**Background**
Analytical laboratories mix dozens of capped vials at a time. Holding them one by one on a single-tube vortex mixer takes a technician most of an hour per batch. They need a mains bench mixer that swirls a whole rack at once, with a clamp plate that holds the caps from above.

**Goals**
- Take our existing foam rack, 241 x 140 x 51 mm, standing on its 305 x 178 x 25 mm pad, with vials 60 to 110 mm tall and up to 4 kg in all.
- Swirl the vial bottoms round a circle 3 to 4 mm across. The speed is adjustable from 1,400 rpm or less to 2,000 rpm or more, for continuous or timed runs.
- The clamp plate resists a 100 N upward push when its locks are tightened by hand to 1 N m.
- Racks go in and out without taking anything off the machine.
- The mixer stays where it stands on a smooth bench, from empty to full load, at every speed it offers.

**Constraints**
- At most 450 mm high, to stand under a shelf, 500 mm wide while running and 300 mm deep.
- At most 20 kg, so that one person can move it.
- 120 V supply through a standard detachable cord (IEC 60320 C13 connector).
- Wiped with water and 70% ethanol. The contents of a broken vial must not reach mains parts.
- 3,000 running hours.
- 1,000 a year, at a works cost of no more than $400 each.
- The maker is a sheet-metal and machine shop. Its tooling money covers only small moulds, for pieces no larger than a hand, and it has no deburring machine for long sheets.

The designer's answer:

**What the rack asks of the machine**

The orbit is set at 3.6 mm, a throw of 1.8 mm, and the speed at 1,200 to 2,400 rpm. At 2,400 rpm (251 rad/s) a rigid 4 kg load on a tray assembly of about 0.74 kg pulls on the drive with 4.74 x 0.0018 x 251² = 540 N. That force, not the weight, sizes the drive, the balance and the feet.

**Moving the tray without turning it**

1. *One eccentric in the middle, flexible columns at the corners.* Three idler cranks would also stop the tray turning, but they add six bearings and need closely matched centres. The cost aim rules them out. Four rubber columns at ±135 and ±71 mm carry the tray and lean 1.8 mm to follow it.

2. *A rod inside each column.* A plain 16 mm rubber column, 78 mm long, folds at about π² x 2.5 MPa x 3,217 mm⁴ / 78² = 13 N. Each carries about 15 N from tray, load and clamp plate. A 10 mm aluminium rod therefore fills the middle and leaves a 2 mm rubber joint at either end. The estimate is 280 N/mm upright and 1 N/mm sideways, with the twisting resonance near 940 rpm, below the lowest speed. Both are still to be tested.

3. *Motor and eccentric.* A bought 48 V motor hangs under the deck. Its 12 mm shaft is stepped to 10 mm: inside a 17 mm journal offset by 1.8 mm, that leaves a 1.7 mm wall, where 12 mm would leave 0.7 mm. The journal runs in a sealed 6003 bearing under the tray. The bearing slides on the journal, so weight and clamp force go down the columns and not into the motor.

**Keeping it on the bench**

4. *Fixed counterweight for the middle load.* It gives about 4,900 g mm, which balances the tray with 2 kg: 2,740 g x 1.8 mm. An adjustable weight would balance every load, but only if the user sets it each time. With the fixed one, about 230 N still turns at 2,400 rpm, both empty and with 4 kg.

5. *Ballast and suction.* Holding 230 N by friction of 0.6 alone needs 39 kg, twice the limit. The base is a 12 mm steel plate of 6.5 kg, low down, on four 54 mm suction feet. It also locates the posts, columns and housing.

**A clamp plate that gets out of the way**

6. *Two posts of different height.* A lid hinged 100 mm behind the rack's centre and level on 110 mm vials would meet 60 mm vials at atan(50/100) = 27°. A lift-off plate breaks the loading rule. So the plate slides level on two 22 mm stainless posts, 387 and 313 mm long. Raised and level, its right collar clears the short post by 5 mm, or by about 2 mm once the sleeves' play lets it droop, and the plate swings aside on the long one.

7. *Parking groove.* The left knob's stud enters a groove 1.5 mm deep and rests on its lower flank. Eased half a turn, it still has 1 mm on the flank and lets the plate turn.

8. *Plate and guides.* The 5 mm aluminium plate bends 0.7 mm under 100 N at mid-span. Two acetal sleeves in each welded collar span 68.5 mm. Parked, the 14 N plate loads each of the left collar's two with 14 x 175 / 68.5 = 36 N.

9. *Friction locks.* An M6 stud at 1 N m presses with about 1 / (0.2 x 0.006) = 830 N. At a friction of 0.15 its tip alone holds 125 N. A urethane pellet in each thread adds drag against shaking; its 80 N mm is an estimate, to be tested on the first knobs.

**Covering the drive, and spills**

10. *Folded sheet housing.* A moulded or cast shell is beyond the tooling limit. The housing is 2 mm steel and the sloped front 1.5 mm, both laser cut and folded. The tray is 2.5 mm aluminium, and its edges close round the rack's pad with 0.5 mm each side.

11. *Guarding.* A skirt on the bearing holder surrounds the counterweight and ends 4.5 mm above the deck. The motor's pilot stands 2 mm above the deck and the eccentric's bore is blind. The transformer's core stands 9 mm to the side of the nearest open deck hole.

12. *Controls.* Two dials set speed and time. A three-position rocker gives run, standby and a sprung timed start.

13. *Spills.* Drips running down a bare column would fall through its 32 mm hole in the deck. Each hole therefore has a rubber rim 7 mm high, under a 41 mm rubber hood on the column. The hood passes 2 mm above the rim, of which the tray's rocking takes about 160 / 280 = 0.6 mm, and its edge stays 20.5 - 1.8 - 17 = 1.7 mm outside the rim. An O-ring on each post covers the 1.5 mm gap round it. A folded drip edge on the rear wall, 64 mm wide over the 50 mm inlet, leads water past both sides.

**Making it at 1,000 a year**

- Base: laser cut, drilled and tapped, with both post seats milled in one set-up so that they set the spacing.
- Housing, front, tray, drip edge: laser and press brake, with one bend radius per sheet. Edges that a hand meets are broken 0.4 mm on the mill.
- Top plate: laser cut, with collars welded in a jig.
- Tray cap: laser cut.
- Posts, collars, sleeves, bearing holder, column ends, studs: turned from bar.
- Eccentric and post blocks: milled.
- Knobs and dials: small injection moulds, over metal inserts.
- Columns and feet: rubber moulded onto inserts.
- Deck rims and column hoods: moulded rubber.
- Bought: motor, 6003 bearing, O-rings, transformer, C14 inlet with fuse and filter, rocker switch, potentiometers, fasteners.

**Putting it together**

1. Weld the drip edge to the housing. Press the clinch nuts, studs and standoffs into housing and front.
2. Fit film, board, rocker and dials to the front.
3. Fit transformer, inlet, earth wire, post blocks, motor, mains wires and eccentric to the housing. Screw on the front and plug in the board's harnesses.
4. Glue the rims into the deck. Screw the columns into the open base, then close the housing with it. Fit the feet, lay the O-rings on the deck and push the posts down through them, and tighten the blocks' side bolts last. Glue the hoods on the columns.
5. Press the bearing into its holder, slide it on the journal and screw down the tray with its cap.
6. Slide on the finished clamp plate and fit the knobs.

**Check against the brief**

- Rack and pad: met; the tray is 306 x 179 mm inside.
- Vials 60 to 110 mm: met. The pad can come down 195 mm, and 60 mm vials need 114 mm. The right stud still bears on the short post with vials of 126 mm.
- 4 kg: to be tested. The load sits above the bearing and rocks the tray. Were it rigid, each column would see about 455 N x 87 mm / (2 x 142 mm) = 140 N, up and down, as the pull points across the tray, and some 160 N as it points diagonally.
- Orbit 3 to 4 mm: 3.6 mm at the tray; to be tested at the vial bottoms, as a full load rocks the tray. The 140 N above, on 280 N/mm, adds 2 x 0.5 x 32 / 71 = 0.45 mm there at 2,400 rpm. That makes 4.05 mm, and more as the lean itself adds to the pull, so the throw must come down, and the counterweight with it.
- Speed: set for 1,200 to 2,400 rpm; to be tested under full load.
- Continuous or timed runs: provided by the rocker and timer dial; to be tested with the controller.
- 100 N on the plate: met by calculation, about 250 N from both stud tips at 1 N m.
- Loading with nothing taken off: met. The parked plate needs about 370 mm of free space to the left and sweeps about 260 mm beyond the front on its way there, and its left knob overhangs the tray's end by about 30 mm, so racks go in from the front.
- Staying put: not yet met. At 2,400 rpm the 230 N exceeds the machine's own weight of 170 N, so the suction feet must hold or the speed be turned down. That can't be left to the user: before release, a trial must show what the feet hold, empty and full, and the controller's top speed must be limited to that. It may fall to 2,000 rpm, where 230 x (2,000 / 2,400)² = 160 N still turns. The feet must also stop tipping: at 2,400 rpm a rigid 4 kg gives about 455 x 0.214 + 84 x 0.13 - 310 x 0.12 = 71 N m, and the weight resists only 210 x 0.08 = 17 N m. If they can't hold at 2,000 rpm, they must be larger or wider apart. The model still has the 2,400 rpm top speed.
- Height 406 mm of 450, width 450 mm of 500 over the knobs, depth 249 mm of 300 without the cord's plug: met while running.
- Mass: met, 17 kg of 20.
- Supply: met, C14 inlet.
- Wiping: to be tested on paint and film.
- Spills: to be tested, with O-rings, rims, hoods and drip edge on. By the sums above, drips from the columns fall outside the rims. The motor's pilot has no seal in the deck, only a gap of 0.15 mm round it. The motor's screws on their toothed washers, the seam along the front and the 4 mm bend openings at the deck's two rear corners have none either. At all of these, distance alone protects the mains parts. This stays open until there is a gasket between motor and deck, and sealant at the screws, seam and corners; the model has neither yet.
- 3,000 hours: to be tested. The bearing gives (6,000 / 540)³ million turns, about 9,500 h at the worst load. Motor brushes and rubber are unproven.
- $400: not costed; parts, labour and tooling have still to be priced. Folded sheet, a single tray bearing, rubber columns and small moulds serve it.

One more trade-off: the plate binds if lifted at one end, so it takes a hand at each collar.

One hazard: with the tray bare, the turning journal's end could be touched through the tray's 26 mm centre hole; the rack's pad covers it only in use. A 0.5 mm aluminium cap, held by the bearing holder's four screws, therefore closes that hole 3.5 mm above the journal.

design.py (build123d, millimetres) builds the pieces and their assembly, and ends with product, the parts list, where each made piece names the folder of its shop programs. Its other words: bodies: what moves as one, the first standing still; joins: how the copies of a body hold; joints: a tree, each at 0 in the pose drawn; after: joints that move first; holds_by: the pair that keeps a setting, or hand, or load; stops: copies that meet at the end of a range; loops: pins that close a linkage; followers: pushed along until they touch; springs: their two ends; order: each copy with the way it comes from, and how far; show: about six seconds of the product at work; comes_out: pulls right out; along: threaded on before the wire is fixed; flexes: a piece that bends as the hinge; carries: the load of its use; yearly: how many are made in a year; spec: the ratings, loads, sizes and flows of such a product; turn: leaves its place by turning; harnesses: wires and cables with their ends, holds and runs, cut to length. Part 1 of 2:

FILE: design.py
"""Multi-vial vortex mixer: an eccentric drives a tray round a 3.6 mm orbit under a padded clamp plate."""
from math import atan2, cos, degrees, radians, sin, tan

from build123d import *


CLEAR = {3: 3.4, 4: 4.5, 5: 5.5, 6: 6.6}  # clearance holes by screw size
CLINCH = {3: (4.2, 6.3, 1.5), 4: (5.4, 7.9, 2), 5: (6.4, 8.7, 2)}  # clinch nuts: shank, body, height
WASHER_T = 0.5  # toothed washers, which lock their screws and bite through the paint
EDGE_BREAK = 0.4  # of the sheets' cut edges that a hand meets, which are drawn square
BOTTOM, TOP = (Align.CENTER, Align.CENTER, Align.MIN), (Align.CENTER, Align.CENTER, Align.MAX)

# Feet and base
FOOT_D, FOOT_H, FOOT_NECK, FOOT_HOLLOW, FOOT_BOLT_Z, FOOT_BOLT_L = 54, 10, 20, 3, 8.5, 12  # suction cups
FEET = [(x, y) for x in (-165, 165) for y in (-88, 71)]
BASE_W, BASE_FRONT, BASE_REAR, BASE_T, BASE_R, BASE_OPENING, BASE_HOLE = 380, -100, 92, 12, 3, 68, 5
BASE_Z = FOOT_H + BASE_T
SIDE_SCREWS = [(x, y) for x in (-178, 178) for y in (-45, 45)]
REAR_SCREWS = [(x, 80) for x in (-65, 0, 65)]
FRONT_SCREWS = [(x, -93) for x in (-135, 0, 135)]
BASE_SCREWS = SIDE_SCREWS + REAR_SCREWS + FRONT_SCREWS

# Housing; every sheet is bent at an inside radius of its thickness
WIDTH, DECK_FRONT, REAR, HEIGHT, SHEET = 384, -102, 94, 87, 2
DECK_Z = BASE_Z + HEIGHT
SEAM = 0.5
FLANGE, FLANGE_W, POST_NOTCH = 22, 150, 28
DECK_SCREWS = [(x, -94) for x in (-135, 0, 135)]
SPACER_HOLE, POST_HOLE = 32, 25
BOLT_Y, BOLT_Z = 20, DECK_Z - 12
INLET_X, INLET_Z, INLET_CUT, INLET_PITCH, INLET_DEPTH = 75, 66, (28.5, 32.5), 40, 52
TRAFO_X, TRAFO_Z, TRAFO_PITCH, TRAFO_CORE, TRAFO_FOOT = -72, 66, 90, (76, 42, 64), 1.2
EARTH_X, EARTH_Z, EARTH_NUT, EARTH_RING = 35, 90, 3.2, 0.8
INLET_SCREWS = [(INLET_X + s * INLET_PITCH / 2, INLET_Z) for s in (-1, 1)]
STUDS = [(TRAFO_X - TRAFO_PITCH / 2, TRAFO_Z), (TRAFO_X + TRAFO_PITCH / 2, TRAFO_Z), (EARTH_X, EARTH_Z)]
TIE_STUDS, TIE_REACH, TIE_T = [(-55, -32), (10, 63)], 13, 2

# Sloped front; places on its face are across, and up from its top edge
FRONT_T, LEAN, FACE_L, NOSE_Y, CHEEK_START = 1.5, 30, 77, -104, 3
LIP_REAR, LIP_W, SILL_W = -86, 374, 336
NOSE_Z = DECK_Z - SHEET
CHIN_Y, CHIN_Z = NOSE_Y - FACE_L * sin(radians(LEAN)), NOSE_Z - FACE_L * cos(radians(LEAN))
HEEL_Y = CHIN_Y + (CHIN_Z - BASE_Z) / tan(radians(LEAN))
PANEL = Location((0, NOSE_Y, NOSE_Z), (90 - LEAN, 0, 0))
CONTROL_V = -42
DIALS = [(7, CONTROL_V), (63, CONTROL_V)]
ROCKER_AT, ROCKER_CUT, ROCKER_TILT = (120, CONTROL_V), (13.5, 28.5), 12
OVERLAY_W, OVERLAY_H, OVERLAY_T, OVERLAY_R, OVERLAY_V = 278, 63, 0.5, 5, -39.5
TICKS, TICK_FROM, TICK_TO, TICK_W, TICK_DEPTH = 10, 10.5, 13.5, 0.6, 0.3
DIAL_TRAVEL = 300  # from off to the last tick, as a common potentiometer turns
TICK_STEP = DIAL_TRAVEL / TICKS
TICK_SPAN = DIAL_TRAVEL - TICK_STEP
DIAL_OFF = DIAL_TRAVEL - TICK_SPAN / 2 - 180  # from straight down

# Dials and board
DIAL_D, DIAL_SKIRT, DIAL_GRIP, DIAL_H, DIAL_LIFT, DIAL_FLUTES = 19, 3, 15.5, 15, 1.2, 12
DIAL_RECESS, DIAL_RECESS_H = 14.5, 3
BUSH_D, BUSH_L, BUSH_BORE, BUSH_DEPTH, BUSH_SCREW_Z = 12, 10, 6.1, 7.8, 4
POT_HOLE, POT_THREAD, POT_SHAFT, POT_FLAT, POT_BODY, POT_BUSHING, POT_REACH = 7.5, 7, 6, 1.5, 14.5, 5, 13
POT_WASHER, POT_WINDOW = 12, 13  # the washers bear on the steel, through the overlay
POT_PINS = [(-5, -10), (0, -10), (5, -10), (-4, 5), (4, 5)]  # track, wiper, track, switch, switch
PIN_HOLE = 1.3
BOARD_W, BOARD_H, BOARD_T = 130, 54, 1.6
BOARD_SCREWS, BOARD_HOLE = [(-60, -17), (60, -17), (-60, 22), (0, 22), (60, 22)], 3.2
STANDOFF_D, STANDOFF_L = 4.2, FRONT_T + POT_BODY  # clinched in the front, under the overlay
BOARD_U = (DIALS[0][0] + DIALS[1][0]) / 2
BOARD_POTS = [(BOARD_U - u, 0) for u, v in DIALS]
STANDOFFS = [(BOARD_U - x, CONTROL_V + y) for x, y in BOARD_SCREWS]
BOARD_AT = PANEL * Location((BOARD_U, CONTROL_V, -STANDOFF_L), (0, 180, 0))

# Inside the rocker switch a sprung plunger rides on the middle tab's blade. It rests in a notch at standby, clicks over
# the crest onto the run tab, or is held up the ramp against the timed tab, and so bridges the blade to either
CASE_DEPTH, CASE_FLOOR, TAB_W, TAB_T, TAB_L, TAB_PITCH = 17, 14.5, 4.8, 0.8, 7, 9
STEM_D, STEM_L, STEM_BORE, SPRING_SEAT = 5.5, 9, 3.1, 2.5
SPRING_WIRE, SPRING_D, SPRING_FREE, SPRING_FITTED, SPRING_RATE = 0.4, 2.8, 9.5, 7, 2.1  # music wire, nine active coils
PLUNGER_R, PLUNGER_SHANK = 1.5, 6.5
BLADE_L, BLADE_T, BLADE_CREST, BLADE_RAMP, BLADE_FALL = 6.4, 1.5, 1.3, 35, 15
PLUNGER_Z = SPRING_SEAT - SPRING_FITTED
STANDBY_REACH = PLUNGER_SHANK - PLUNGER_Z  # from the pivot to the centre of the plunger's nose
NOTCH_Z = -STANDBY_REACH - PLUNGER_R / cos(radians(BLADE_RAMP))
CREST_Z = NOTCH_Z + BLADE_CREST * tan(radians(BLADE_RAMP))
RUN_REACH = (-CREST_Z * cos(radians(BLADE_FALL)) - BLADE_CREST * sin(radians(BLADE_FALL)) - PLUNGER_R) / cos(radians(BLADE_FALL + ROCKER_TILT))
TIMED_REACH = STANDBY_REACH * cos(radians(BLADE_RAMP)) / cos(radians(BLADE_RAMP - ROCKER_TILT))
SWITCH_AT = PANEL * Pos(*ROCKER_AT, OVERLAY_T)

# Posts
POST_D, POST_X, POST_SEAT, LONG_POST, SHORT_POST, POST_CHAMFER, POST_TAP = 22, 175, 3, 387, 313, 1, 20
POST_Z = BASE_Z - POST_SEAT
GROOVE_D, GROOVE_W, GROOVE_LAND = 19, 14, 18
GROOVE_RAMP = (0.6, 2)  # leads the rising sleeves over the upper shoulder
POSTS = [(-POST_X, 0), (POST_X, 0)]
SEAT_D = 22.1  # the base's seats, milled in one set-up, space the posts and stand them square
BLOCK_BORE, BLOCK_SLOT, BLOCK_L, BLOCK_H, BLOCK_TAP = 22.2, 24.6, 56, 15, 14  # the slot takes up the bent housing's width
BLOCK_W = WIDTH - 2 * SHEET - 2 * POST_X

# Drive
THROW = 1.8  # half the orbit
LOWEST_RPM, TOP_RPM = 1200, 2400  # at the dial's first and last tick; below the first the motor is off
MOTOR_D, MOTOR_L, MOTOR_FLANGE, MOTOR_PITCH, BRUSH_Z = 58, 92, 60, 47, 70
MOTOR_PILOT, PILOT_H = 25, 4  # it stands proud of the deck, above any spill
SHAFT_BODY, SHAFT_STEP, SHAFT_D, SHAFT_L, SHAFT_FLAT = 12, 6.5, 10, 20, 4.5  # the eccentric sits on the step
BEARING_BORE, BEARING_D, BEARING_W, BEARING_RING = 17, 35, 10, 22.8  # 6003
# The load turns with the journal, so the outer ring is tight (N7) and the inner slides (f7), and takes no thrust to the motor
JOURNAL_D, SEAT_FIT = BEARING_BORE - 0.02, 0.02
TRAY_Z, WEIGHT_Z = DECK_Z + 23, NOSE_Z + SHAFT_STEP
# The counterweight balances the tray with 2 kg, the middle of its loads; base and suction feet hold the rest either way
WEIGHT_R, WEIGHT_H, WEIGHT_POCKET, WEIGHT_WEB = 44.5, 14, 55, 5
HUB_R, HUB_H, SET_SCREW_Z, SET_SCREW_L, BORE_DEPTH = 13, 7, 3.5, 10, 14.5
JOURNAL_TOP = TRAY_Z - WEIGHT_Z - 1
HOLDER_D, HOLDER_LIP, HOLDER_BORE, HOLDER_PITCH = 52, 1.5, 31, 31
SKIRT_D, SKIRT_BORE, SKIRT_WEB, SKIRT_DEPTH = 97, 93, 2.5, TRAY_Z - WEIGHT_Z
HOLDER_SCREWS = [(x * HOLDER_PITCH / 2, y * HOLDER_PITCH / 2) for x in (-1, 1) for y in (-1, 1)]
MOTOR_SCREWS = [(x * MOTOR_PITCH / 2, y * MOTOR_PITCH / 2) for x in (-1, 1) for y in (-1, 1)]

# Tray and its flexible spacers
# The edges close round the rack's 305 x 178 lower pad, and carry it with them
TRAY_W, TRAY_D, TRAY_H, TRAY_T, TRAY_HOLE, TRAY_SPARE = 311, 184, 20, 2.5, 26, 29
SPACERS = [(x, y) for x in (-135, 135) for y in (-71, 71)]
# A rod in each column of 50 Shore A leaves a thin rubber joint at either end: stiff enough upright to carry the load
# and keep the tray level, and so soft sideways that the tray's twisting resonance lies below the lowest speed
SPACER_D = 16
RUBBER_L, RUBBER_GRIP, RUBBER_JOINT, ROD_D, ROD_PIN, ROD_PIN_PITCH = 78, 4, 2, 10, 5, 36
PLUG_HEX, PLUG_HEX_H, PLUG_STUD, PLUG_RELIEF, PLUG_TAP, PLUG_FLATS, PLUG_FLATS_H = 17, 5, 11, (6.2, 2.5), 12, 13, 8
RUBBER_Z = BASE_Z + PLUG_HEX_H
ROD_Z = RUBBER_GRIP + RUBBER_JOINT
ROD_L = RUBBER_L - 2 * ROD_Z
PLUG_L = TRAY_Z - RUBBER_Z - RUBBER_L
SWAY = degrees(atan2(THROW, RUBBER_L))
CAP_T = 0.5  # over the tray's centre hole; so thin that the holder's screws stand no higher than the tray's

# Against spills: a rim in each column's hole in the deck, under a hood that passes over it without touching,
# an O-ring round each post, and a drip edge over the mains inlet
RIM_D, RIM_BORE, RIM_H, RIM_SPIGOT = 34, 30, 7, 1.5
HOOD_D, HOOD_BORE, HOOD_SEAT, HOOD_H, HOOD_LIP = 41, 15, 12.5, 4, 1.5  # the seat is a shoulder, this far under the tray
POST_RING_D, POST_RING_H = 32, 5
DRIP_W, DRIP_OUT, DRIP_LIP, DRIP_BACK, DRIP_Z = 64, 12, 8, 11, 92

# Clamp plate, parked on the long post
PAD_W, PAD_D, PAD_T = 305, 178, 25
PLATE_D, PLATE_T, PLATE_TIP, PLATE_R = 184, 5, 202, 6
LABEL_W, LABEL_D, LABEL_T, LABEL_R = 102, 26, 0.2, 1.5
COLLAR_D, COLLAR_H, COLLAR_NECK, COLLAR_DROP, COLLAR_SCREW_Z = 44, 41, 31, 24.5, 13
NECK_PLAY = 0.5
SLEEVE_FLANGE, SLEEVE_FLANGE_T = 31, 1.5
SLEEVE_D, SLEEVE_L, SLEEVE_BORE, SLEEVE_LEAD = 25, 22, 22.5, (0.5, 1)  # one in each end of a collar
BARB_D, BARB_TIP, BARB_RAMP, BARB_L, UNDERCUT_D, UNDERCUT_W = 25.7, 24.5, 1.4, 1.8, 26, 3
UNDERCUTS = [SLEEVE_L + 1 - UNDERCUT_W - COLLAR_DROP, COLLAR_H - SLEEVE_L - 1]
KNOB_R, KNOB_WING, KNOB_HUB, KNOB_HUB_L, KNOB_WING_L, KNOB_STEP_R = 19, 7.5, 11, 7, 12, 10
STUD_D, STUD_OUT = 6, 20
STUD_IN, STUD_THREAD, DOG_D, DOG_L = 16, 18, 4, 3
# The collar's dry thread squeezes a urethane pellet of 90 Shore A that stands proud of the stud;
# its drag keeps the swinging plate and the shaking from unscrewing a knob
PELLET_D, PELLET_HOLE, PELLET_PROUD, PELLET_SEAT, PELLET_Z = 2.6, 2.5, 0.3, 0.5, 7 - STUD_OUT
PELLET_L = STUD_D / 2 - PELLET_SEAT + PELLET_PROUD
PELLET_AT = Location((PELLET_SEAT, 0, PELLET_Z), (0, 90, 0))
PLATE_Z = POST_Z + LONG_POST - GROOVE_LAND - GROOVE_W + DOG_D / 2 - COLLAR_SCREW_Z
SWING = 164  # from parked to closed
PARKED_TIP, FREE_TIP = GROOVE_D / 2, POST_D / 2 + 1  # the studs' tips, from the post's axis
PLATE_AT = Location((-POST_X, 0, PLATE_Z), (0, 0, -SWING)) * Pos(POST_X, 0, 0)

PAN_HEADS = {3: (5.6, 2.4), 4: (8, 3.1), 5: (9.5, 3.7)}


def bent_section(corners, thickness):
    """Section of a sheet whose outside runs through the corners."""
    with BuildSketch() as section:
        with BuildLine():
            FilletPolyline(corners, radius=2 * thickness)
            offset(amount=thickness, side=Side.RIGHT)
        make_face()
    return section.sketch


def make_base_plate():
    with BuildPart() as base:
        with BuildSketch():
            with Locations((0, (BASE_FRONT + BASE_REAR) / 2)):
                RectangleRounded(BASE_W, BASE_REAR - BASE_FRONT, BASE_R)
            Circle(BASE_OPENING / 2, mode=Mode.SUBTRACT)
        extrude(amount=-BASE_T)
        with Locations(*POSTS):
            CounterBoreHole(CLEAR[6] / 2, SEAT_D / 2, POST_SEAT)
        for places, d in ((BASE_SCREWS, BASE_HOLE), (FEET, 6), (SPACERS, 8)):
            with Locations(*places):
                Hole(d / 2)
    return base.part


def make_foot():
    with BuildPart() as foot:
        with BuildSketch(Plane.XZ):
            with BuildLine():
                Polyline((0, FOOT_HOLLOW), (0, FOOT_H), (FOOT_NECK / 2, FOOT_H), (FOOT_NECK / 2 + 1, FOOT_H - 3))
                RadiusArc((FOOT_NECK / 2 + 1, FOOT_H - 3), (FOOT_D / 2, 0.8), FOOT_D)
                Polyline((FOOT_D / 2, 0.8), (FOOT_D / 2, 0), (FOOT_D / 2 - 3, 0), (FOOT_NECK / 2 - 2, FOOT_HOLLOW), (0, FOOT_HOLLOW))
            make_face()
        revolve(axis=Axis.Z)
        add(foot_bolt(), mode=Mode.SUBTRACT)
    return foot.part


def foot_bolt():
    return Location((0, 0, FOOT_BOLT_Z), (180, 0, 0)) * make_hex_bolt(FOOT_BOLT_L)


def make_housing():
    x, bend = WIDTH / 2, 2 * SHEET
    with BuildPart() as housing:
        with BuildSketch(Plane.XZ.offset(-DECK_FRONT)):
            add(bent_section([(FLANGE - x, 0), (-x, 0), (-x, HEIGHT), (x, HEIGHT), (x, 0), (x - FLANGE, 0)], SHEET))
        extrude(amount=DECK_FRONT - REAR + bend)
        with BuildSketch(Plane.YZ):
            add(bent_section([(0, HEIGHT), (REAR, HEIGHT), (REAR, HEIGHT / 2)], SHEET))
        extrude(amount=x - bend, both=True)
        with BuildSketch(Plane.YZ):
            add(bent_section([(REAR, HEIGHT / 2), (REAR, 0), (REAR - FLANGE, 0)], SHEET))
        extrude(amount=FLANGE_W / 2, both=True)
        with BuildSketch(Plane.XZ.offset(-REAR)):
            Rectangle(WIDTH - 2 * (SHEET + SEAM), HEIGHT - bend, align=(Align.CENTER, Align.MIN))
            Rectangle(FLANGE_W + 2 * SHEET, 2 * (bend + SHEET), mode=Mode.SUBTRACT)  # bend relief
        extrude(amount=SHEET)
        # The side walls close the corners over the rear wall's ends
        with Locations((0, REAR - bend / 2, HEIGHT / 2)), GridLocations(WIDTH - SHEET, 0, 2, 1):
            Box(SHEET, bend, HEIGHT - 2 * bend)
        with BuildSketch(Plane.XY.offset(HEIGHT)):
            add(deck_holes())
            with Locations(*POSTS):
                Circle(POST_HOLE / 2)
        extrude(amount=-bend, mode=Mode.SUBTRACT)
        with BuildSketch():
            with Locations(*SIDE_SCREWS, *REAR_SCREWS):
                Circle(CLINCH[4][0] / 2)
            Rectangle(WIDTH, POST_NOTCH)
        extrude(amount=bend, mode=Mode.SUBTRACT)
        with BuildSketch(Plane.XZ.offset(-REAR)):
            add(rear_holes())
        extrude(amount=SHEET, mode=Mode.SUBTRACT)
        with BuildSketch(Plane.YZ):
            with Locations((0, BOLT_Z - BASE_Z)), GridLocations(2 * BOLT_Y, 0, 2, 1):
                Circle(CLEAR[6] / 2)
        extrude(amount=x, both=True, mode=Mode.SUBTRACT)
    return housing.part


def deck_holes():
    with BuildSketch() as holes:
        for places, d in ((SPACERS, SPACER_HOLE), (DECK_SCREWS, CLEAR[5]), (MOTOR_SCREWS, CLEAR[4]), (TIE_STUDS, 4), ([(0, 0)], MOTOR_PILOT + 0.3)):
            with Locations(*places):
                Circle(d / 2)
    return holes.sketch


def rear_holes():
    with BuildSketch() as holes:
        with Locations((0, -BASE_Z)):
            with Locations((INLET_X, INLET_Z)):
                RectangleRounded(*INLET_CUT, 1)
            with Locations(*INLET_SCREWS):
                Circle(CLINCH[3][0] / 2)
            with Locations(*STUDS):
                Circle(2)
    return holes.sketch


def make_front():
    x, bend = WIDTH / 2, 2 * FRONT_T
    lip, nose, chin, heel, sill = (LIP_REAR, NOSE_Z), (NOSE_Y, NOSE_Z), (CHIN_Y, CHIN_Z), (HEEL_Y, BASE_Z), (LIP_REAR, BASE_Z)
    face = Plane(PANEL)
    with BuildPart() as front:
        with BuildSketch(Plane.YZ):
            add(bent_section([sill, heel, chin, nose, lip], FRONT_T))
        extrude(amount=x - bend, both=True)
        # Lip and sill are cut back to pass inside the housing
        with Locations((LIP_W / 2, DECK_FRONT, NOSE_Z), (SILL_W / 2, BASE_FRONT - bend, BASE_Z)):
            Box(FLANGE, FLANGE, 2 * bend, align=(Align.MIN, Align.MIN, Align.CENTER), mode=Mode.SUBTRACT)
        # Cheek, folded back from the face
        with BuildSketch(Plane(PANEL * Rot(90, 0, 0)).offset(CHEEK_START)):
            add(bent_section([(0, 0), (x, 0), (x, -bend - 0.1)], FRONT_T))
        extrude(amount=FACE_L - bend - CHEEK_START)
        with BuildSketch(Plane(PANEL * Location((x, 0, 0), (0, 90, 0)))):
            add(cheek_outline())
        extrude(amount=-FRONT_T)
        split(bisect_by=Plane.YZ)
        mirror(about=Plane.YZ)
        with BuildSketch(face):
            add(face_holes())
        extrude(amount=-FRONT_T, mode=Mode.SUBTRACT)
        for z, places, size in ((NOSE_Z - FRONT_T, DECK_SCREWS, 5), (BASE_Z, FRONT_SCREWS, 4)):
            with Locations(*[(*p, z) for p in places]):
                Cylinder(CLINCH[size][0] / 2, FRONT_T, align=BOTTOM, mode=Mode.SUBTRACT)
    return front.part


def cheek_outline():
    """The flat of a cheek: depth behind the face, and height along it."""
    def behind(y, z):
        p = Plane(PANEL).to_local_coords(Vector(0, y, z))
        return -p.Z, p.Y
    bend, edge = 2 * FRONT_T, DECK_FRONT - SEAM
    tip = (edge - NOSE_Y + CHEEK_START * sin(radians(LEAN))) / cos(radians(LEAN))
    with BuildSketch() as cheek:
        Polygon((bend, -CHEEK_START), (bend, -FACE_L), behind(HEEL_Y, BASE_Z), behind(edge, BASE_Z), (tip, -CHEEK_START), align=None)
    return cheek.sketch


def control_holes(pot, margin):
    with BuildSketch() as holes:
        with Locations(*DIALS):
            Circle(pot / 2)
        with Locations(ROCKER_AT):
            Rectangle(ROCKER_CUT[0], ROCKER_CUT[1] + 2 * margin)
    return holes.sketch


def face_holes():
    with BuildSketch() as holes:
        add(control_holes(POT_HOLE, 0))
        with Locations(*STANDOFFS):
            Circle(STANDOFF_D / 2)
    return holes.sketch


def make_overlay():
    with BuildPart() as overlay:
        with BuildSketch():
            with Locations((0, OVERLAY_V)):
                RectangleRounded(OVERLAY_W, OVERLAY_H, OVERLAY_R)
            add(control_holes(POT_WINDOW, 0.7), mode=Mode.SUBTRACT)
        extrude(amount=OVERLAY_T)
        with BuildSketch(Plane.XY.offset(OVERLAY_T)):
            with Locations(*DIALS), PolarLocations((TICK_FROM + TICK_TO) / 2, TICKS, 90 - TICK_SPAN / 2, TICK_SPAN, endpoint=True):
                Rectangle(TICK_TO - TICK_FROM, TICK_W)
        extrude(amount=-TICK_DEPTH, mode=Mode.SUBTRACT)
    return overlay.part


def make_dial():
    """The pointer lies toward -y, the set screw toward +y."""
    with BuildPart() as dial:
        with BuildSketch():
            Circle(DIAL_GRIP / 2)
            with PolarLocations(DIAL_GRIP / 2 + 0.8, DIAL_FLUTES, 180 / DIAL_FLUTES):
                Circle(1.2, mode=Mode.SUBTRACT)
        extrude(amount=DIAL_H, taper=1)
        with BuildSketch(Plane.XZ):
            Polygon((0, 0), (DIAL_D / 2, 0), (DIAL_D / 2 - 0.1, DIAL_SKIRT), (BUSH_D / 2, DIAL_SKIRT + 3), (0, DIAL_SKIRT + 3), align=None)
        revolve(axis=Axis.Z)
        Cone(DIAL_RECESS / 2 + 0.1, DIAL_RECESS / 2, DIAL_RECESS_H, align=BOTTOM, mode=Mode.SUBTRACT)
        fillet(dial.edges(Select.LAST).group_by(Axis.Z)[-1], 0.6)
        Cylinder(BUSH_D / 2, DIAL_RECESS_H + BUSH_L, align=BOTTOM, mode=Mode.SUBTRACT)
        with Locations((0, -DIAL_GRIP / 4, DIAL_H)):
            Box(1, DIAL_GRIP / 2, 0.4, align=TOP, mode=Mode.SUBTRACT)
        with Locations(Location((0, 0, DIAL_RECESS_H + BUSH_SCREW_Z), (-90, 0, 0))):
            Cylinder(CLEAR[3] / 2, DIAL_D, align=BOTTOM, mode=Mode.SUBTRACT)
    return dial.part


def make_dial_bush():
    with BuildPart() as bush:
        Cylinder(BUSH_D / 2, BUSH_L, align=BOTTOM)
        Cylinder(BUSH_BORE / 2, BUSH_DEPTH, align=BOTTOM, mode=Mode.SUBTRACT)
        with Locations(Location((0, 0, BUSH_SCREW_Z), (-90, 0, 0))):
            Cylinder(1.5, BUSH_D, align=BOTTOM, mode=Mode.SUBTRACT)
    return bush.part


def make_board():
    with BuildPart() as board:
        with BuildSketch():
            Rectangle(BOARD_W, BOARD_H)
            with Locations(*BOARD_POTS), Locations(*POT_PINS):
                Circle(PIN_HOLE / 2, mode=Mode.SUBTRACT)
            with Locations(*BOARD_SCREWS):
                Circle(BOARD_HOLE / 2, mode=Mode.SUBTRACT)
        extrude(amount=BOARD_T)
    return board.part


def make_post(length):
    with BuildPart() as post:
        Cylinder(POST_D / 2, length, align=BOTTOM)
        chamfer(post.edges().filter_by(GeomType.CIRCLE), POST_CHAMFER)
        Cylinder(3, POST_TAP, align=BOTTOM, mode=Mode.SUBTRACT)
        Cylinder(2.5, POST_TAP + 4, align=BOTTOM, mode=Mode.SUBTRACT)
    return post.part


def make_short_post():
    return make_post(SHORT_POST)


def make_long_post():
    r, (ramp, ramp_l) = POST_D / 2, GROOVE_RAMP
    with BuildPart() as post:
        add(make_post(LONG_POST))
        with BuildSketch(Plane.XZ):
            with Locations((0, LONG_POST - GROOVE_LAND)):
                Polygon((GROOVE_D / 2, -GROOVE_W), (r, -GROOVE_W), (r, ramp_l), (r - ramp, 0), (GROOVE_D / 2, 0), align=None)
        revolve(axis=Axis.Z, mode=Mode.SUBTRACT)
    return post.part


def make_post_block():
    """Steadies a post just under the deck; its +x face is bolted to the side wall."""
    with BuildPart() as block:
        with BuildSketch():
            Rectangle(BLOCK_W, BLOCK_L)
            SlotOverall(BLOCK_SLOT, BLOCK_BORE, mode=Mode.SUBTRACT)
        extrude(amount=BLOCK_H / 2, both=True)
        with Locations(Plane.YZ.offset(BLOCK_W / 2)), GridLocations(2 * BOLT_Y, 0, 2, 1):
            Hole(3, BLOCK_TAP)
            Hole(2.5, BLOCK_TAP + 4)
    return block.part


def make_eccentric():
    """Built round the journal; the shaft's blind bore and the counterweight lie toward -y."""
    with BuildPart() as eccentric:
        with BuildSketch() as weight:
            Circle(WEIGHT_R)
            Rectangle(2 * WEIGHT_R, WEIGHT_R, align=(Align.CENTER, Align.MIN), mode=Mode.SUBTRACT)
            Circle(HUB_R)
            fillet(weight.vertices().filter_by_position(Axis.Y, -0.1, 0.1).filter_by(lambda v: abs(v.X) > HUB_R + 1), 3)
            fillet(weight.vertices().filter_by(lambda v: abs(abs(v.X) - HUB_R) + abs(v.Y) < 0.1), 6)
        extrude(amount=WEIGHT_H)
        with Locations((0, 0, WEIGHT_WEB)):
            Cylinder(WEIGHT_POCKET / 2, WEIGHT_H, align=BOTTOM, mode=Mode.SUBTRACT)
        Cylinder(HUB_R, HUB_H, align=BOTTOM)
        Cylinder(JOURNAL_D / 2, JOURNAL_TOP, align=BOTTOM)
        chamfer(eccentric.edges().sort_by(Axis.Z)[-1], 0.5)
        with Locations((0, -THROW)):
            Cylinder(SHAFT_D / 2, BORE_DEPTH, align=BOTTOM, mode=Mode.SUBTRACT)
        with Locations(Location((0, 0, SET_SCREW_Z), (-90, 0, 0))):
            Cylinder(2, HUB_R + 1, align=BOTTOM, mode=Mode.SUBTRACT)
    return eccentric.part


def make_bearing_holder():
    """Its web backs the tray's floor and spare holes; its skirt keeps fingers from the counterweight."""
    with BuildPart() as holder:
        Cylinder(SKIRT_D / 2, SKIRT_DEPTH, align=TOP)
        with Locations((0, 0, -SKIRT_WEB)):
            Cylinder(SKIRT_BORE / 2, SKIRT_DEPTH, align=TOP, mode=Mode.SUBTRACT)
        Cylinder(HOLDER_D / 2, BEARING_W + HOLDER_LIP, align=TOP)
        CounterBoreHole(HOLDER_BORE / 2, (BEARING_D - SEAT_FIT) / 2, BEARING_W)
        chamfer(holder.edges().filter_by(GeomType.CIRCLE).group_by(Axis.Z)[-1], 0.5)
        with Locations(*HOLDER_SCREWS):
            Hole(2)
    return holder.part


def make_spacer_rubber():
    with BuildPart() as rubber:
        Cylinder(SPACER_D / 2, RUBBER_L, align=BOTTOM)
        # The mould's pins, which grip the rod, leave four holes
        with Locations(Location((0, 0, RUBBER_L / 2), (90, 0, 0))), GridLocations(0, ROD_PIN_PITCH, 1, 2):
            Cylinder(ROD_PIN / 2, 2 * SPACER_D, mode=Mode.SUBTRACT)
        for z, length in ((0, RUBBER_GRIP), (ROD_Z, ROD_L), (RUBBER_L - RUBBER_GRIP, RUBBER_GRIP)):
            with Locations((0, 0, z)):
                Cylinder(ROD_D / 2, length, align=BOTTOM, mode=Mode.SUBTRACT)
    return rubber.part


def make_spacer_rod():
    with BuildPart() as rod:
        Cylinder(ROD_D / 2, ROD_L, align=BOTTOM)
    return rod.part


def make_spacer_foot():
    with BuildPart() as foot:
        Cylinder(4, PLUG_STUD, align=TOP)
        chamfer(foot.edges().sort_by(Axis.Z)[0], 0.8)
        with BuildSketch(Plane.XZ):
            with Locations((PLUG_RELIEF[0] / 2, 0)):
                Rectangle(1, PLUG_RELIEF[1], align=(Align.MIN, Align.MAX))
        revolve(axis=Axis.Z, mode=Mode.SUBTRACT)
        with BuildSketch():
            RegularPolygon(PLUG_HEX / 2, 6, major_radius=False)
        extrude(amount=PLUG_HEX_H)
        Cylinder(ROD_D / 2, PLUG_HEX_H + RUBBER_GRIP, align=BOTTOM)
    return foot.part


def make_spacer_top():
    """A spanner holds its flats, just under the tray, against the tray's screw."""
    with BuildPart() as top:
        Cylinder(HOOD_BORE / 2, PLUG_L, align=TOP)
        chamfer(top.edges().sort_by(Axis.Z)[-1], 0.5)
        with Locations((0, 0, -HOOD_SEAT)):
            Cylinder(SPACER_D / 2, PLUG_L - HOOD_SEAT, align=TOP)
        Cylinder(ROD_D / 2, PLUG_L + RUBBER_GRIP, align=TOP)
        with GridLocations(PLUG_FLATS + SPACER_D, 0, 2, 1):
            Box(SPACER_D, SPACER_D, PLUG_FLATS_H, align=TOP, mode=Mode.SUBTRACT)
        Hole(2.5, PLUG_TAP)
        Hole(2.1, PLUG_TAP + 3)
    return top.part


def make_tray():
    bend = 2 * TRAY_T
    with BuildPart() as tray:
        for plane, across, along in ((Plane.XZ, TRAY_W, TRAY_D), (Plane.YZ, TRAY_D, TRAY_W)):
            with BuildSketch(plane):
                add(bent_section([(across / 2, TRAY_H), (across / 2, 0), (-across / 2, 0), (-across / 2, TRAY_H)], TRAY_T))
            extrude(amount=along / 2 - bend, both=True)
        # The edges' ends slope at 45 degrees
        for plane, across, along in ((Plane.XZ, TRAY_W, TRAY_D), (Plane.YZ, TRAY_D, TRAY_W)):
            with BuildSketch(plane):
                end = across / 2 - bend
                Polygon((end, bend), (end, TRAY_H), (end - TRAY_H + bend, TRAY_H), align=None)
                mirror(about=Plane.YZ)
            extrude(amount=along / 2, both=True, mode=Mode.SUBTRACT)
        with BuildSketch():
            add(tray_holes())
        extrude(amount=TRAY_T, mode=Mode.SUBTRACT)
    return tray.part


def tray_holes():
    with BuildSketch() as holes:
        Circle(TRAY_HOLE / 2)
        with Locations(*SPACERS):
            Circle(CLEAR[5] / 2)
        with Locations(*HOLDER_SCREWS):
            Circle(CLEAR[4] / 2)
        with PolarLocations(TRAY_SPARE, 4):
            Circle(CLEAR[4] / 2)
    return holes.sketch


def make_tray_cap():
    """Keeps fingers from the turning journal."""
    with BuildPart() as cap:
        Cylinder(HOLDER_D / 2, CAP_T, align=BOTTOM)
        with Locations(*HOLDER_SCREWS):
            Hole(CLEAR[4] / 2)
    return cap.part


def make_deck_rim():
    with BuildPart() as rim:
        Cylinder(RIM_D / 2, RIM_H, align=BOTTOM)
        Cylinder(SPACER_HOLE / 2 - 0.2, RIM_SPIGOT, align=TOP)
        Hole(RIM_BORE / 2)
    return rim.part


def make_column_hood():
    """Its lip sheds drips outside the deck's rim."""
    bore, edge = HOOD_BORE / 2, HOOD_D / 2
    with BuildPart() as hood:
        with BuildSketch(Plane.XZ):
            Polygon((bore, 0), (edge - 1.5, 0), (edge - 1.5, -HOOD_LIP), (edge, -HOOD_LIP), (edge, 0.5), (bore + 2, HOOD_H), (bore, HOOD_H), align=None)
        revolve(axis=Axis.Z)
    return hood.part


def make_drip_edge():
    """A gutter on the rear wall, open at both ends."""
    with BuildPart() as drip:
        with BuildSketch(Plane.YZ):
            add(bent_section([(DRIP_OUT, DRIP_LIP), (DRIP_OUT, 0), (0, 0), (0, DRIP_BACK)], FRONT_T))
        extrude(amount=DRIP_W / 2, both=True)
    return drip.part


def make_top_plate():
    x, y = PAD_W / 2 + 2, PLATE_D / 2
    with BuildPart() as plate:
        with BuildSketch() as outline:
            Polygon((PLATE_TIP, 0), (x, y), (-x, y), (-PLATE_TIP, 0), (-x, -y), (x, -y), align=None)
            fillet(outline.vertices(), PLATE_R)
            with Locations(*POSTS):
                Circle((COLLAR_NECK + NECK_PLAY) / 2, mode=Mode.SUBTRACT)
        extrude(amount=-PLATE_T)
    return plate.part


def make_collar():
    with BuildPart() as collar:
        Cylinder(COLLAR_D / 2, COLLAR_H, align=BOTTOM)
        Cylinder(COLLAR_NECK / 2, COLLAR_DROP, align=TOP)
        Hole(SLEEVE_D / 2)
        rims = collar.edges().filter_by(GeomType.CIRCLE).group_by(Axis.Z)
        chamfer(rims[0] + rims[-1], 0.5)
        with Locations(*[(0, 0, z) for z in UNDERCUTS]):
            Cylinder(UNDERCUT_D / 2, UNDERCUT_W, align=BOTTOM, mode=Mode.SUBTRACT)
        with Locations(Location((0, 0, COLLAR_SCREW_Z), (0, 90, 0))):
            Cylinder(STUD_D / 2, COLLAR_D, align=BOTTOM, mode=Mode.SUBTRACT)
    return collar.part


def make_sleeve():
    with BuildPart() as sleeve:
        Cylinder(SLEEVE_D / 2, SLEEVE_L - BARB_L, align=TOP)
        with BuildSketch(Plane.XZ):
            with Locations((0, -SLEEVE_L)):
                Polygon((0, 0), (BARB_TIP / 2, 0), (BARB_D / 2, BARB_RAMP), (BARB_D / 2, BARB_L), (0, BARB_L), align=None)
        revolve(axis=Axis.Z)
        Cylinder(SLEEVE_FLANGE / 2, SLEEVE_FLANGE_T, align=BOTTOM)
        Hole(SLEEVE_BORE / 2)
        for rim, lead in zip((0, -1), SLEEVE_LEAD):
            chamfer(sleeve.edges().group_by(Axis.Z)[rim].sort_by(SortBy.RADIUS)[0], lead)
    return sleeve.part


def make_pad():
    with BuildPart() as pad:
        Box(PAD_W, PAD_D, PAD_T, align=TOP)
    return pad.part


def make_label():
    with BuildPart() as label:
        with BuildSketch():
            RectangleRounded(LABEL_W, LABEL_D, LABEL_R)
        extrude(amount=LABEL_T)
    return label.part


def make_knob():
    """Three wings, cored out from the stud's side."""
    parting = Plane.XY.offset(KNOB_HUB_L)
    with BuildPart() as knob:
        with BuildSketch(parting) as wings:
            with PolarLocations(0, 3):
                Rectangle(KNOB_R, KNOB_WING, align=(Align.MIN, Align.CENTER))
            fillet(wings.vertices().filter_by(lambda v: Vector(v).length < KNOB_WING), 14)
            fillet(wings.vertices().filter_by(lambda v: Vector(v).length > KNOB_R), 2.5)
        extrude(amount=KNOB_WING_L)
        draft(knob.faces().filter_by(Axis.Z, reverse=True), parting, 1)
        fillet(knob.edges().group_by(Axis.Z)[-1], 1)
        with BuildSketch(parting):
            with PolarLocations(0, 3):
                Rectangle(KNOB_STEP_R, KNOB_WING - 1, align=(Align.MIN, Align.CENTER))
        extrude(amount=2 - KNOB_HUB_L, taper=1)
        Cone(KNOB_HUB / 2 - 0.2, KNOB_HUB / 2, KNOB_HUB_L, align=BOTTOM)
        with BuildSketch(Plane.XY.offset(2)):
            with PolarLocations((KNOB_HUB / 2 + KNOB_R - 1.5) / 2, 3):
                SlotOverall(KNOB_R - 2.5 - KNOB_HUB / 2, KNOB_WING - 4)
        extrude(amount=KNOB_HUB_L + KNOB_WING_L - 4.5, taper=1, mode=Mode.SUBTRACT)
        fillet(knob.edges(Select.LAST).group_by(Axis.Z)[-1], 0.8)
        Cylinder(STUD_D / 2, STUD_IN, align=BOTTOM, mode=Mode.SUBTRACT)
    return knob.part


def make_knob_stud():
    with BuildPart() as stud:
        Cylinder(STUD_D / 2, STUD_OUT - DOG_L, align=TOP)
        chamfer(stud.edges().sort_by(Axis.Z)[0], 0.7)
        Cylinder(DOG_D / 2, STUD_OUT, align=TOP)
        Cylinder(STUD_D / 2, STUD_IN, align=BOTTOM)
        with Locations(PELLET_AT):
            Cylinder(PELLET_HOLE / 2, STUD_D, align=BOTTOM, mode=Mode.SUBTRACT)
    return stud.part


def make_drag_pellet():
    with BuildPart() as pellet:
        Cylinder(PELLET_D / 2, PELLET_L, align=BOTTOM)
    return pellet.part


# Bought parts, by their outsides
def make_pan_screw(d, length):
    head, high = PAN_HEADS[d]
    with BuildPart() as screw:
        Cylinder(head / 2, high, align=BOTTOM)
        fillet(screw.edges().sort_by(Axis.Z)[-1], 0.6 * high)
        with Locations((0, 0, high)), PolarLocations(0, 2, angular_range=180):
            Box(0.55 * head, 0.2 * d, 0.6 * high, align=TOP, mode=Mode.SUBTRACT)
        Cylinder(d / 2, length, align=TOP)
    return screw.part


def make_hex_bolt(length):
    with BuildPart() as bolt:
        with BuildSketch():
            RegularPolygon(5, 6, major_radius=False)
        extrude(amount=4)
        Cylinder(3, length, align=TOP)
    return bolt.part


def make_button_screw():
    with BuildPart() as screw:
        Cone(3.8, 1.8, 2.2, align=BOTTOM)
        Cylinder(2, 8, align=TOP)
    return screw.part


def make_set_screw(d, length):
    with BuildPart() as screw:
        Cylinder(d / 2, length, align=TOP)
        chamfer(screw.edges().sort_by(Axis.Z)[0], 0.12 * d)
        with BuildSketch():
            RegularPolygon(d / 4, 6, major_radius=False)
        extrude(amount=-d / 2, mode=Mode.SUBTRACT)
    return screw.part


def make_nut(d, flats, high):
    with BuildPart() as nut:
        with BuildSketch():
            RegularPolygon(flats / 2, 6, major_radius=False)
            Circle(d / 2, mode=Mode.SUBTRACT)
        extrude(amount=high)
    return nut.part


def make_ring(bore, outside, high):
    with BuildPart() as ring:
        Cylinder(outside / 2, high, align=BOTTOM)
        Hole(bore / 2)
    return ring.part


def make_toothed_washer(bore, outside):
    with BuildPart() as washer:
        add(make_ring(bore, outside, WASHER_T))
        with PolarLocations(outside / 2, 10):
            Box(2, 0.5, WASHER_T, align=BOTTOM, mode=Mode.SUBTRACT)
    return washer.part


def make_clinch_nut(d):
    shank, body, high = CLINCH[d]
    with BuildPart() as nut:
        Cylinder(body / 2, high, align=BOTTOM)
        Cylinder(shank / 2, 0.9, align=TOP)
        Hole(d / 2)
    return nut.part


def make_clinch_stud():
    with BuildPart() as stud:
        Cylinder(2, 12, align=BOTTOM)
    return stud.part


def make_motor():
    with BuildPart() as motor:
        with BuildSketch():
            RectangleRounded(MOTOR_FLANGE, MOTOR_FLANGE, 5)
            with Locations(*MOTOR_SCREWS):
                Circle(2, mode=Mode.SUBTRACT)
        extrude(amount=-7)
        Cylinder(MOTOR_D / 2, MOTOR_L, align=TOP)
        Cylinder(MOTOR_PILOT / 2, PILOT_H, align=BOTTOM)
        with Locations((0, 0, -BRUSH_Z)):
            Cylinder(7, MOTOR_D + 18, rotation=(0, 90, 0))  # brush caps
            Cylinder(5, MOTOR_D / 2 + 4, rotation=(90, 0, 0), align=BOTTOM)  # lead grommet
        with Locations((0, 0, PILOT_H)):
            Hole(SHAFT_BODY / 2 + 0.05, PILOT_H + 40)
    return motor.part


def make_shaft(d, start, end, flat, flat_from):
    """A bought unit's shaft, with its flat toward +y."""
    with BuildPart() as shaft:
        with Locations((0, 0, start)):
            Cylinder(d / 2, end - start, align=BOTTOM)
        with Locations((0, flat, flat_from)):
            Box(d, d, end, align=(Align.CENTER, Align.MIN, Align.MIN), mode=Mode.SUBTRACT)
    return shaft.part


def make_motor_shaft():
    with BuildPart() as shaft:
        add(make_shaft(SHAFT_D - 0.02, SHAFT_STEP, SHAFT_L, SHAFT_FLAT, SHAFT_STEP + 1))
        with Locations((0, 0, SHAFT_STEP)):
            Cylinder(SHAFT_BODY / 2, SHAFT_STEP + 40, align=TOP)
    return shaft.part


def make_potentiometer():
    with BuildPart() as pot:
        Cylinder(8.5, POT_BODY, align=TOP)
        with Locations((0, -8, -4)):
            Box(14, 6, 8)
        Cylinder(POT_THREAD / 2, POT_BUSHING, align=BOTTOM)
        with Locations(*[(*p, -8) for p in POT_PINS]):
            Cylinder(0.5, POT_BODY - 5, align=TOP)
        with Locations((0, 0, POT_BUSHING)):
            Hole(POT_SHAFT / 2, POT_BUSHING + 8)
    return pot.part


def make_rocker_switch():
    wide, high = ROCKER_CUT
    with BuildPart() as switch:
        with BuildSketch():
            RectangleRounded(16, 33, 1.5)
        extrude(amount=2)
        chamfer(switch.edges().group_by(Axis.Z)[-1], 0.8)
        Box(wide - 0.3, high - 0.3, CASE_DEPTH, align=TOP)
        with BuildSketch(Plane.YZ):  # snap barbs
            grip = -OVERLAY_T - FRONT_T
            Polygon((high / 2 - 1, grip), (high / 2 - 1, grip - 6), (high / 2 + 0.6, grip), align=None)
            mirror(about=Plane.YZ)
        extrude(amount=4, both=True)
        with Locations((0, 0, 2)):
            Box(wide - 2, high - 2.5, 2 + CASE_FLOOR, align=TOP, mode=Mode.SUBTRACT)
        Cylinder(1.1, wide, rotation=(0, 90, 0), mode=Mode.SUBTRACT)
        with Locations((0, 0, -CASE_DEPTH)), GridLocations(0, TAB_PITCH, 1, 3):
            Box(TAB_W, TAB_T, TAB_L, align=TOP)
        # The outer tabs rise from the floor and turn in to meet the plunger; the brass tabs are one with the case
        for turn, reach in ((180, RUN_REACH), (0, TIMED_REACH)):
            y, z = reach * sin(radians(ROCKER_TILT)) + PLUNGER_R, -reach * cos(radians(ROCKER_TILT))
            with Locations(Rot(0, 0, turn) * Pos(0, TAB_PITCH, z + TAB_T / 2)):
                Box(TAB_W, TAB_T, CASE_DEPTH + z, align=TOP)
                Box(TAB_W, TAB_PITCH - y, TAB_T, align=(Align.CENTER, Align.MAX, Align.MAX))
    return switch.part


def make_rocker():
    with BuildPart() as rocker:
        with BuildSketch(Plane.YZ):
            with BuildLine():
                Polyline((-11.5, 6), (-12, -1), (0, -4), (12, -1), (11.5, 6))
                ThreePointArc((11.5, 6), (0, 4), (-11.5, 6))
            make_face()
        extrude(amount=ROCKER_CUT[0] / 2 - 1.2, both=True)
        Cylinder(1, ROCKER_CUT[0] - 0.5, rotation=(0, 90, 0))
        Cylinder(STEM_D / 2, STEM_L, align=TOP)
        with Locations((0, 0, SPRING_SEAT)):
            Cylinder(STEM_BORE / 2, SPRING_SEAT + STEM_L, align=TOP, mode=Mode.SUBTRACT)
    return rocker.part


def make_rocker_plunger():
    with BuildPart() as plunger:
        Cylinder(PLUNGER_R, PLUNGER_SHANK, align=TOP)
        with Locations((0, 0, -PLUNGER_SHANK)):
            Sphere(PLUNGER_R)
    return plunger.part


def make_contact_blade():
    """The crest lies toward -y, the ramp toward +y."""
    y = BLADE_L / 2
    with BuildPart() as blade:
        with BuildSketch(Plane.YZ):
            Polygon((-y, -CASE_FLOOR), (y, -CASE_FLOOR), (y, NOTCH_Z + y * tan(radians(BLADE_RAMP))), (0, NOTCH_Z),
                    (-BLADE_CREST, CREST_Z), (-y, CREST_Z - (y - BLADE_CREST) * tan(radians(BLADE_FALL))), align=None)
        extrude(amount=BLADE_T / 2, both=True)
    return blade.part


INLET_TABS = {"L": (-8, -7), "N": (8, -7), "E": (0, 8)}


def make_inlet():
    """IEC 60320 C14 with fuse drawer and filter."""
    with BuildPart() as inlet:
        with BuildSketch():
            RectangleRounded(INLET_CUT[0] + 3, INLET_CUT[1] + 3, 2)
            SlotCenterToCenter(INLET_PITCH, 10)
            with GridLocations(INLET_PITCH, 0, 2, 1):
                Circle(CLEAR[3] / 2, mode=Mode.SUBTRACT)
        extrude(amount=3)
        with BuildSketch():
            RectangleRounded(INLET_CUT[0] - 0.5, INLET_CUT[1] - 0.5, 2)
        extrude(amount=-INLET_DEPTH)
        with BuildSketch(Plane.XY.offset(3)) as mouth:
            with Locations((0, 5)):
                Rectangle(24.2, 16.2)
            chamfer(mouth.vertices().group_by(Axis.Y)[-1], 4.5)
        extrude(amount=-17, mode=Mode.SUBTRACT)
        for x, y, long in ((-7, 3, 12), (7, 3, 12), (0, 7, 15)):
            with Locations((x, y, -14)):
                Box(2, 4, long, align=BOTTOM)
        with Locations((0, -10, 3)):
            Box(24, 9, 0.8, align=BOTTOM)  # fuse drawer
        with Locations(*[(*p, -INLET_DEPTH) for p in INLET_TABS.values()]):
            Box(0.8, 6.3, 9, align=TOP)
    return inlet.part


def make_transformer():
    wide, stack, high = TRAFO_CORE
    with BuildPart() as transformer:
        with BuildSketch():
            RectangleRounded(TRAFO_PITCH + 12, stack, 3)
            with GridLocations(TRAFO_PITCH, 0, 2, 1):
                Circle(CLEAR[4] / 2, mode=Mode.SUBTRACT)
        extrude(amount=TRAFO_FOOT)
        Box(wide, stack, high, align=BOTTOM)
        with BuildSketch(Plane.XY.offset(high / 2)):
            RectangleRounded(50, stack + 26, 6)
        extrude(amount=19, both=True)
    return transformer.part


def make_tie_mount():
    with BuildPart() as mount:
        with BuildSketch():
            with Locations((0, TIE_REACH / 2)):
                SlotCenterToCenter(TIE_REACH, 11, rotation=90)
            Circle(CLEAR[4] / 2, mode=Mode.SUBTRACT)
        extrude(amount=TIE_T)
        with Locations((0, TIE_REACH)):
            Box(9, 6, 5, align=BOTTOM)
        with Locations((0, TIE_REACH, TIE_T)):
            Box(5, 6, 1.5, align=BOTTOM, mode=Mode.SUBTRACT)
    return mount.part


def on_panel(place, lift, turn=0):
    return PANEL * Location((*place, lift), (0, 0, turn))


def on_rear(place, y):
    """On the rear wall, with z pointing into the housing."""
    return Location((place[0], y, place[1]), (90, 0, 0))


def upside_down(place, z):
    return Location((*place, z), (180, 0, 0))


def at(place, x=0, y=0, z=0):
    return list((place * Pos(x, y, z)).position)


def way(place, x=0, y=0, z=1):
    return list((place * Pos(x, y, z)).position - place.position)


WALL = REAR - SHEET
EARTH_STACK = [WALL, WALL - WASHER_T - EARTH_NUT - EARTH_RING]  # washer and nut, under the ring terminal and over it
TRAY_AT = Pos(0, THROW, TRAY_Z)
INLET_AT = Location((INLET_X, REAR, INLET_Z), (90, 180, 0))
TRAFO_AT = on_rear((TRAFO_X, TRAFO_Z), WALL)
COLLARS_AT = [PLATE_AT * Rot(0, 0, turn) * Pos(POST_X, 0, 0) for turn in (180, 0)]
KNOBS_AT = [collar * Location((tip + STUD_OUT, 0, COLLAR_SCREW_Z), (0, 90, turn)) for collar, tip, turn in zip(COLLARS_AT, (PARKED_TIP, FREE_TIP), (0, 90))]
DIALS_AT = [on_panel(place, 0, turn) for place, turn in zip(DIALS, (DIAL_OFF, DIAL_OFF - DIAL_TRAVEL))]
SIDES = [Rot(0, 0, 180), Rot(0, 0, 0)]
SPACERS_AT = [Location((*p, RUBBER_Z), (-SWAY, 0, 0)) for p in SPACERS]

if __name__ == "__main__":
    foot, rubber, plug, top, collar, sleeve, block = make_foot(), make_spacer_rubber(), make_spacer_foot(), make_spacer_top(), make_collar(), make_sleeve(), make_post_block()
    knob, stud, dial, bush, pot, mount = make_knob(), make_knob_stud(), make_dial(), make_dial_bush(), make_potentiometer(), make_tie_mount()
    rod, pellet, standoff, pot_washer = make_spacer_rod(), make_drag_pellet(), make_ring(3, STANDOFF_D, STANDOFF_L), make_toothed_washer(POT_HOLE, POT_WASHER)
    m3, m4, m4_long, m5_short, m5 = (make_pan_screw(*size) for size in ((3, 8), (4, 10), (4, 18), (5, 8), (5, 12)))
    bolt, post_bolt, motor_screw, dial_screw = make_hex_bolt(12), make_hex_bolt(25), make_button_screw(), make_set_screw(3, 5)

    nut, lock_nut, pot_nut, clinch_stud, clinch = make_nut(4, 7, EARTH_NUT), make_nut(4, 7, 5), make_nut(POT_THREAD, 10, 2), make_clinch_stud(), {d: make_clinch_nut(d) for d in CLINCH}
    pot_shaft, washer, toothed_washer = make_shaft(POT_SHAFT - 0.04, -8, POT_REACH, POT_FLAT, POT_BUSHING + 1), make_ring(6.4, 12, 1.6), make_toothed_washer(4.3, 8)
    rim, hood, post_ring = make_deck_rim(), make_column_hood(), make_ring(POST_D, POST_RING_D, POST_RING_H)
    assembly = Compound(children=[
        Pos(0, 0, BASE_Z) * make_base_plate(),  # Base plate-1
        *[Pos(*p) * foot for p in FEET],  # Foot
        *[upside_down(p, FOOT_BOLT_Z) * bolt for p in FEET],  # Foot bolt
        *[upside_down(p, FOOT_H) * toothed_washer for p in BASE_SCREWS],  # Base washer
        *[upside_down(p, FOOT_H - WASHER_T) * m4_long for p in BASE_SCREWS],  # Base screw
        Pos(0, 0, BASE_Z) * make_housing(),  # Housing-1
        Pos(INLET_X, REAR, DRIP_Z) * make_drip_edge(),  # Drip edge-1
        *[Pos(*p, DECK_Z) * rim for p in SPACERS],  # Deck rim
        *[Pos(*p, DECK_Z) * post_ring for p in POSTS],  # Post ring
        make_front(),  # Front-1
        *[Pos(*p, BASE_Z + SHEET) * clinch[4] for p in SIDE_SCREWS + REAR_SCREWS],  # Base nut
        *[Pos(*p, BASE_Z + FRONT_T) * clinch[4] for p in FRONT_SCREWS],  # Base nut
        *[upside_down(p, NOSE_Z - FRONT_T) * clinch[5] for p in DECK_SCREWS],  # Deck nut
        *[Pos(*p, DECK_Z) * m5_short for p in DECK_SCREWS],  # Deck screw
        PANEL * make_overlay(),  # Overlay-1
        BOARD_AT * make_board(),  # Control board-1
        *[PANEL * upside_down(p, 0) * standoff for p in STANDOFFS],  # Board standoff
        *[BOARD_AT * Pos(*p, BOARD_T) * m3 for p in BOARD_SCREWS],  # Board screw
        *[on_panel(p, -FRONT_T) * pot for p in DIALS],  # Potentiometer
        *[place * Pos(0, 0, -FRONT_T) * pot_shaft for place in DIALS_AT],  # Potentiometer shaft
        *[on_panel(p, 0) * pot_washer for p in DIALS],  # Potentiometer washer
        *[on_panel(p, WASHER_T) * pot_nut for p in DIALS],  # Potentiometer nut
        *[place * Pos(0, 0, DIAL_LIFT) * dial for place in DIALS_AT],  # Dial
        *[place * Pos(0, 0, DIAL_LIFT + DIAL_RECESS_H) * bush for place in DIALS_AT],  # Dial bush
        *[place * Location((0, POT_FLAT + 5, DIAL_LIFT + DIAL_RECESS_H + BUSH_SCREW_Z), (-90, 0, 0)) * dial_screw for place in DIALS_AT],  # Dial screw
        SWITCH_AT * make_rocker_switch(),  # Rocker switch-1
        SWITCH_AT * make_rocker(),  # Rocker-1
        SWITCH_AT * make_contact_blade(),  # Contact blade-1
        SWITCH_AT * Pos(0, 0, PLUNGER_Z) * make_rocker_plunger(),  # Rocker plunger-1
        SWITCH_AT * Pos(0, 0, PLUNGER_Z) * make_ring(SPRING_D - 2 * SPRING_WIRE, SPRING_D, SPRING_FITTED),  # Rocker spring-1
        INLET_AT * make_inlet(),  # Mains inlet-1
        *[on_rear(p, WALL) * clinch[3] for p in INLET_SCREWS],  # Inlet nut
        *[INLET_AT * Pos(s * INLET_PITCH / 2, 0, 3) * m3 for s in (1, -1)],  # Inlet screw
        TRAFO_AT * make_transformer(),  # Transformer-1
        *[on_rear(p, REAR) * clinch_stud for p in STUDS[:2]],  # Transformer stud
        *[on_rear(p, WALL - TRAFO_FOOT) * lock_nut for p in STUDS[:2]],  # Transformer nut
        on_rear(STUDS[2], REAR) * clinch_stud,  # Earth stud-1
        *[on_rear(STUDS[2], y) * toothed_washer for y in EARTH_STACK],  # Earth washer
        *[on_rear(STUDS[2], y - WASHER_T) * nut for y in EARTH_STACK],  # Earth nut
        *[upside_down(p, DECK_Z) * clinch_stud for p in TIE_STUDS],  # Tie stud
        *[upside_down(p, NOSE_Z) * mount for p in TIE_STUDS],  # Tie mount
        *[upside_down(p, NOSE_Z - TIE_T) * lock_nut for p in TIE_STUDS],  # Tie nut
        Pos(0, 0, NOSE_Z) * make_motor(),  # Motor-1
        Pos(0, 0, NOSE_Z) * make_motor_shaft(),  # Motor shaft-1
        *[Pos(*p, DECK_Z) * toothed_washer for p in MOTOR_SCREWS],  # Motor washer
        *[Pos(*p, DECK_Z + WASHER_T) * motor_screw for p in MOTOR_SCREWS],  # Motor screw
        Pos(0, THROW, WEIGHT_Z) * make_eccentric(),  # Eccentric-1
        Location((0, SHAFT_FLAT + SET_SCREW_L, WEIGHT_Z + SET_SCREW_Z), (-90, 0, 0)) * make_set_screw(4, SET_SCREW_L),  # Eccentric screw-1
        TRAY_AT * Pos(0, 0, -BEARING_W) * make_ring(BEARING_BORE, BEARING_RING, BEARING_W),  # Bearing inner ring-1
        TRAY_AT * Pos(0, 0, -BEARING_W) * make_ring(BEARING_RING + 0.4, BEARING_D, BEARING_W),  # Bearing outer ring-1
        TRAY_AT * make_bearing_holder(),  # Bearing holder-1
        *[Pos(*p, BASE_Z) * plug for p in SPACERS],  # Spacer foot
        *[place * rubber for place in SPACERS_AT],  # Spacer rubber
        *[place * Pos(0, 0, ROD_Z) * rod for place in SPACERS_AT],  # Spacer rod
        *[TRAY_AT * Pos(*p) * top for p in SPACERS],  # Spacer top
        *[TRAY_AT * Pos(*p, -HOOD_SEAT) * hood for p in SPACERS],  # Column hood
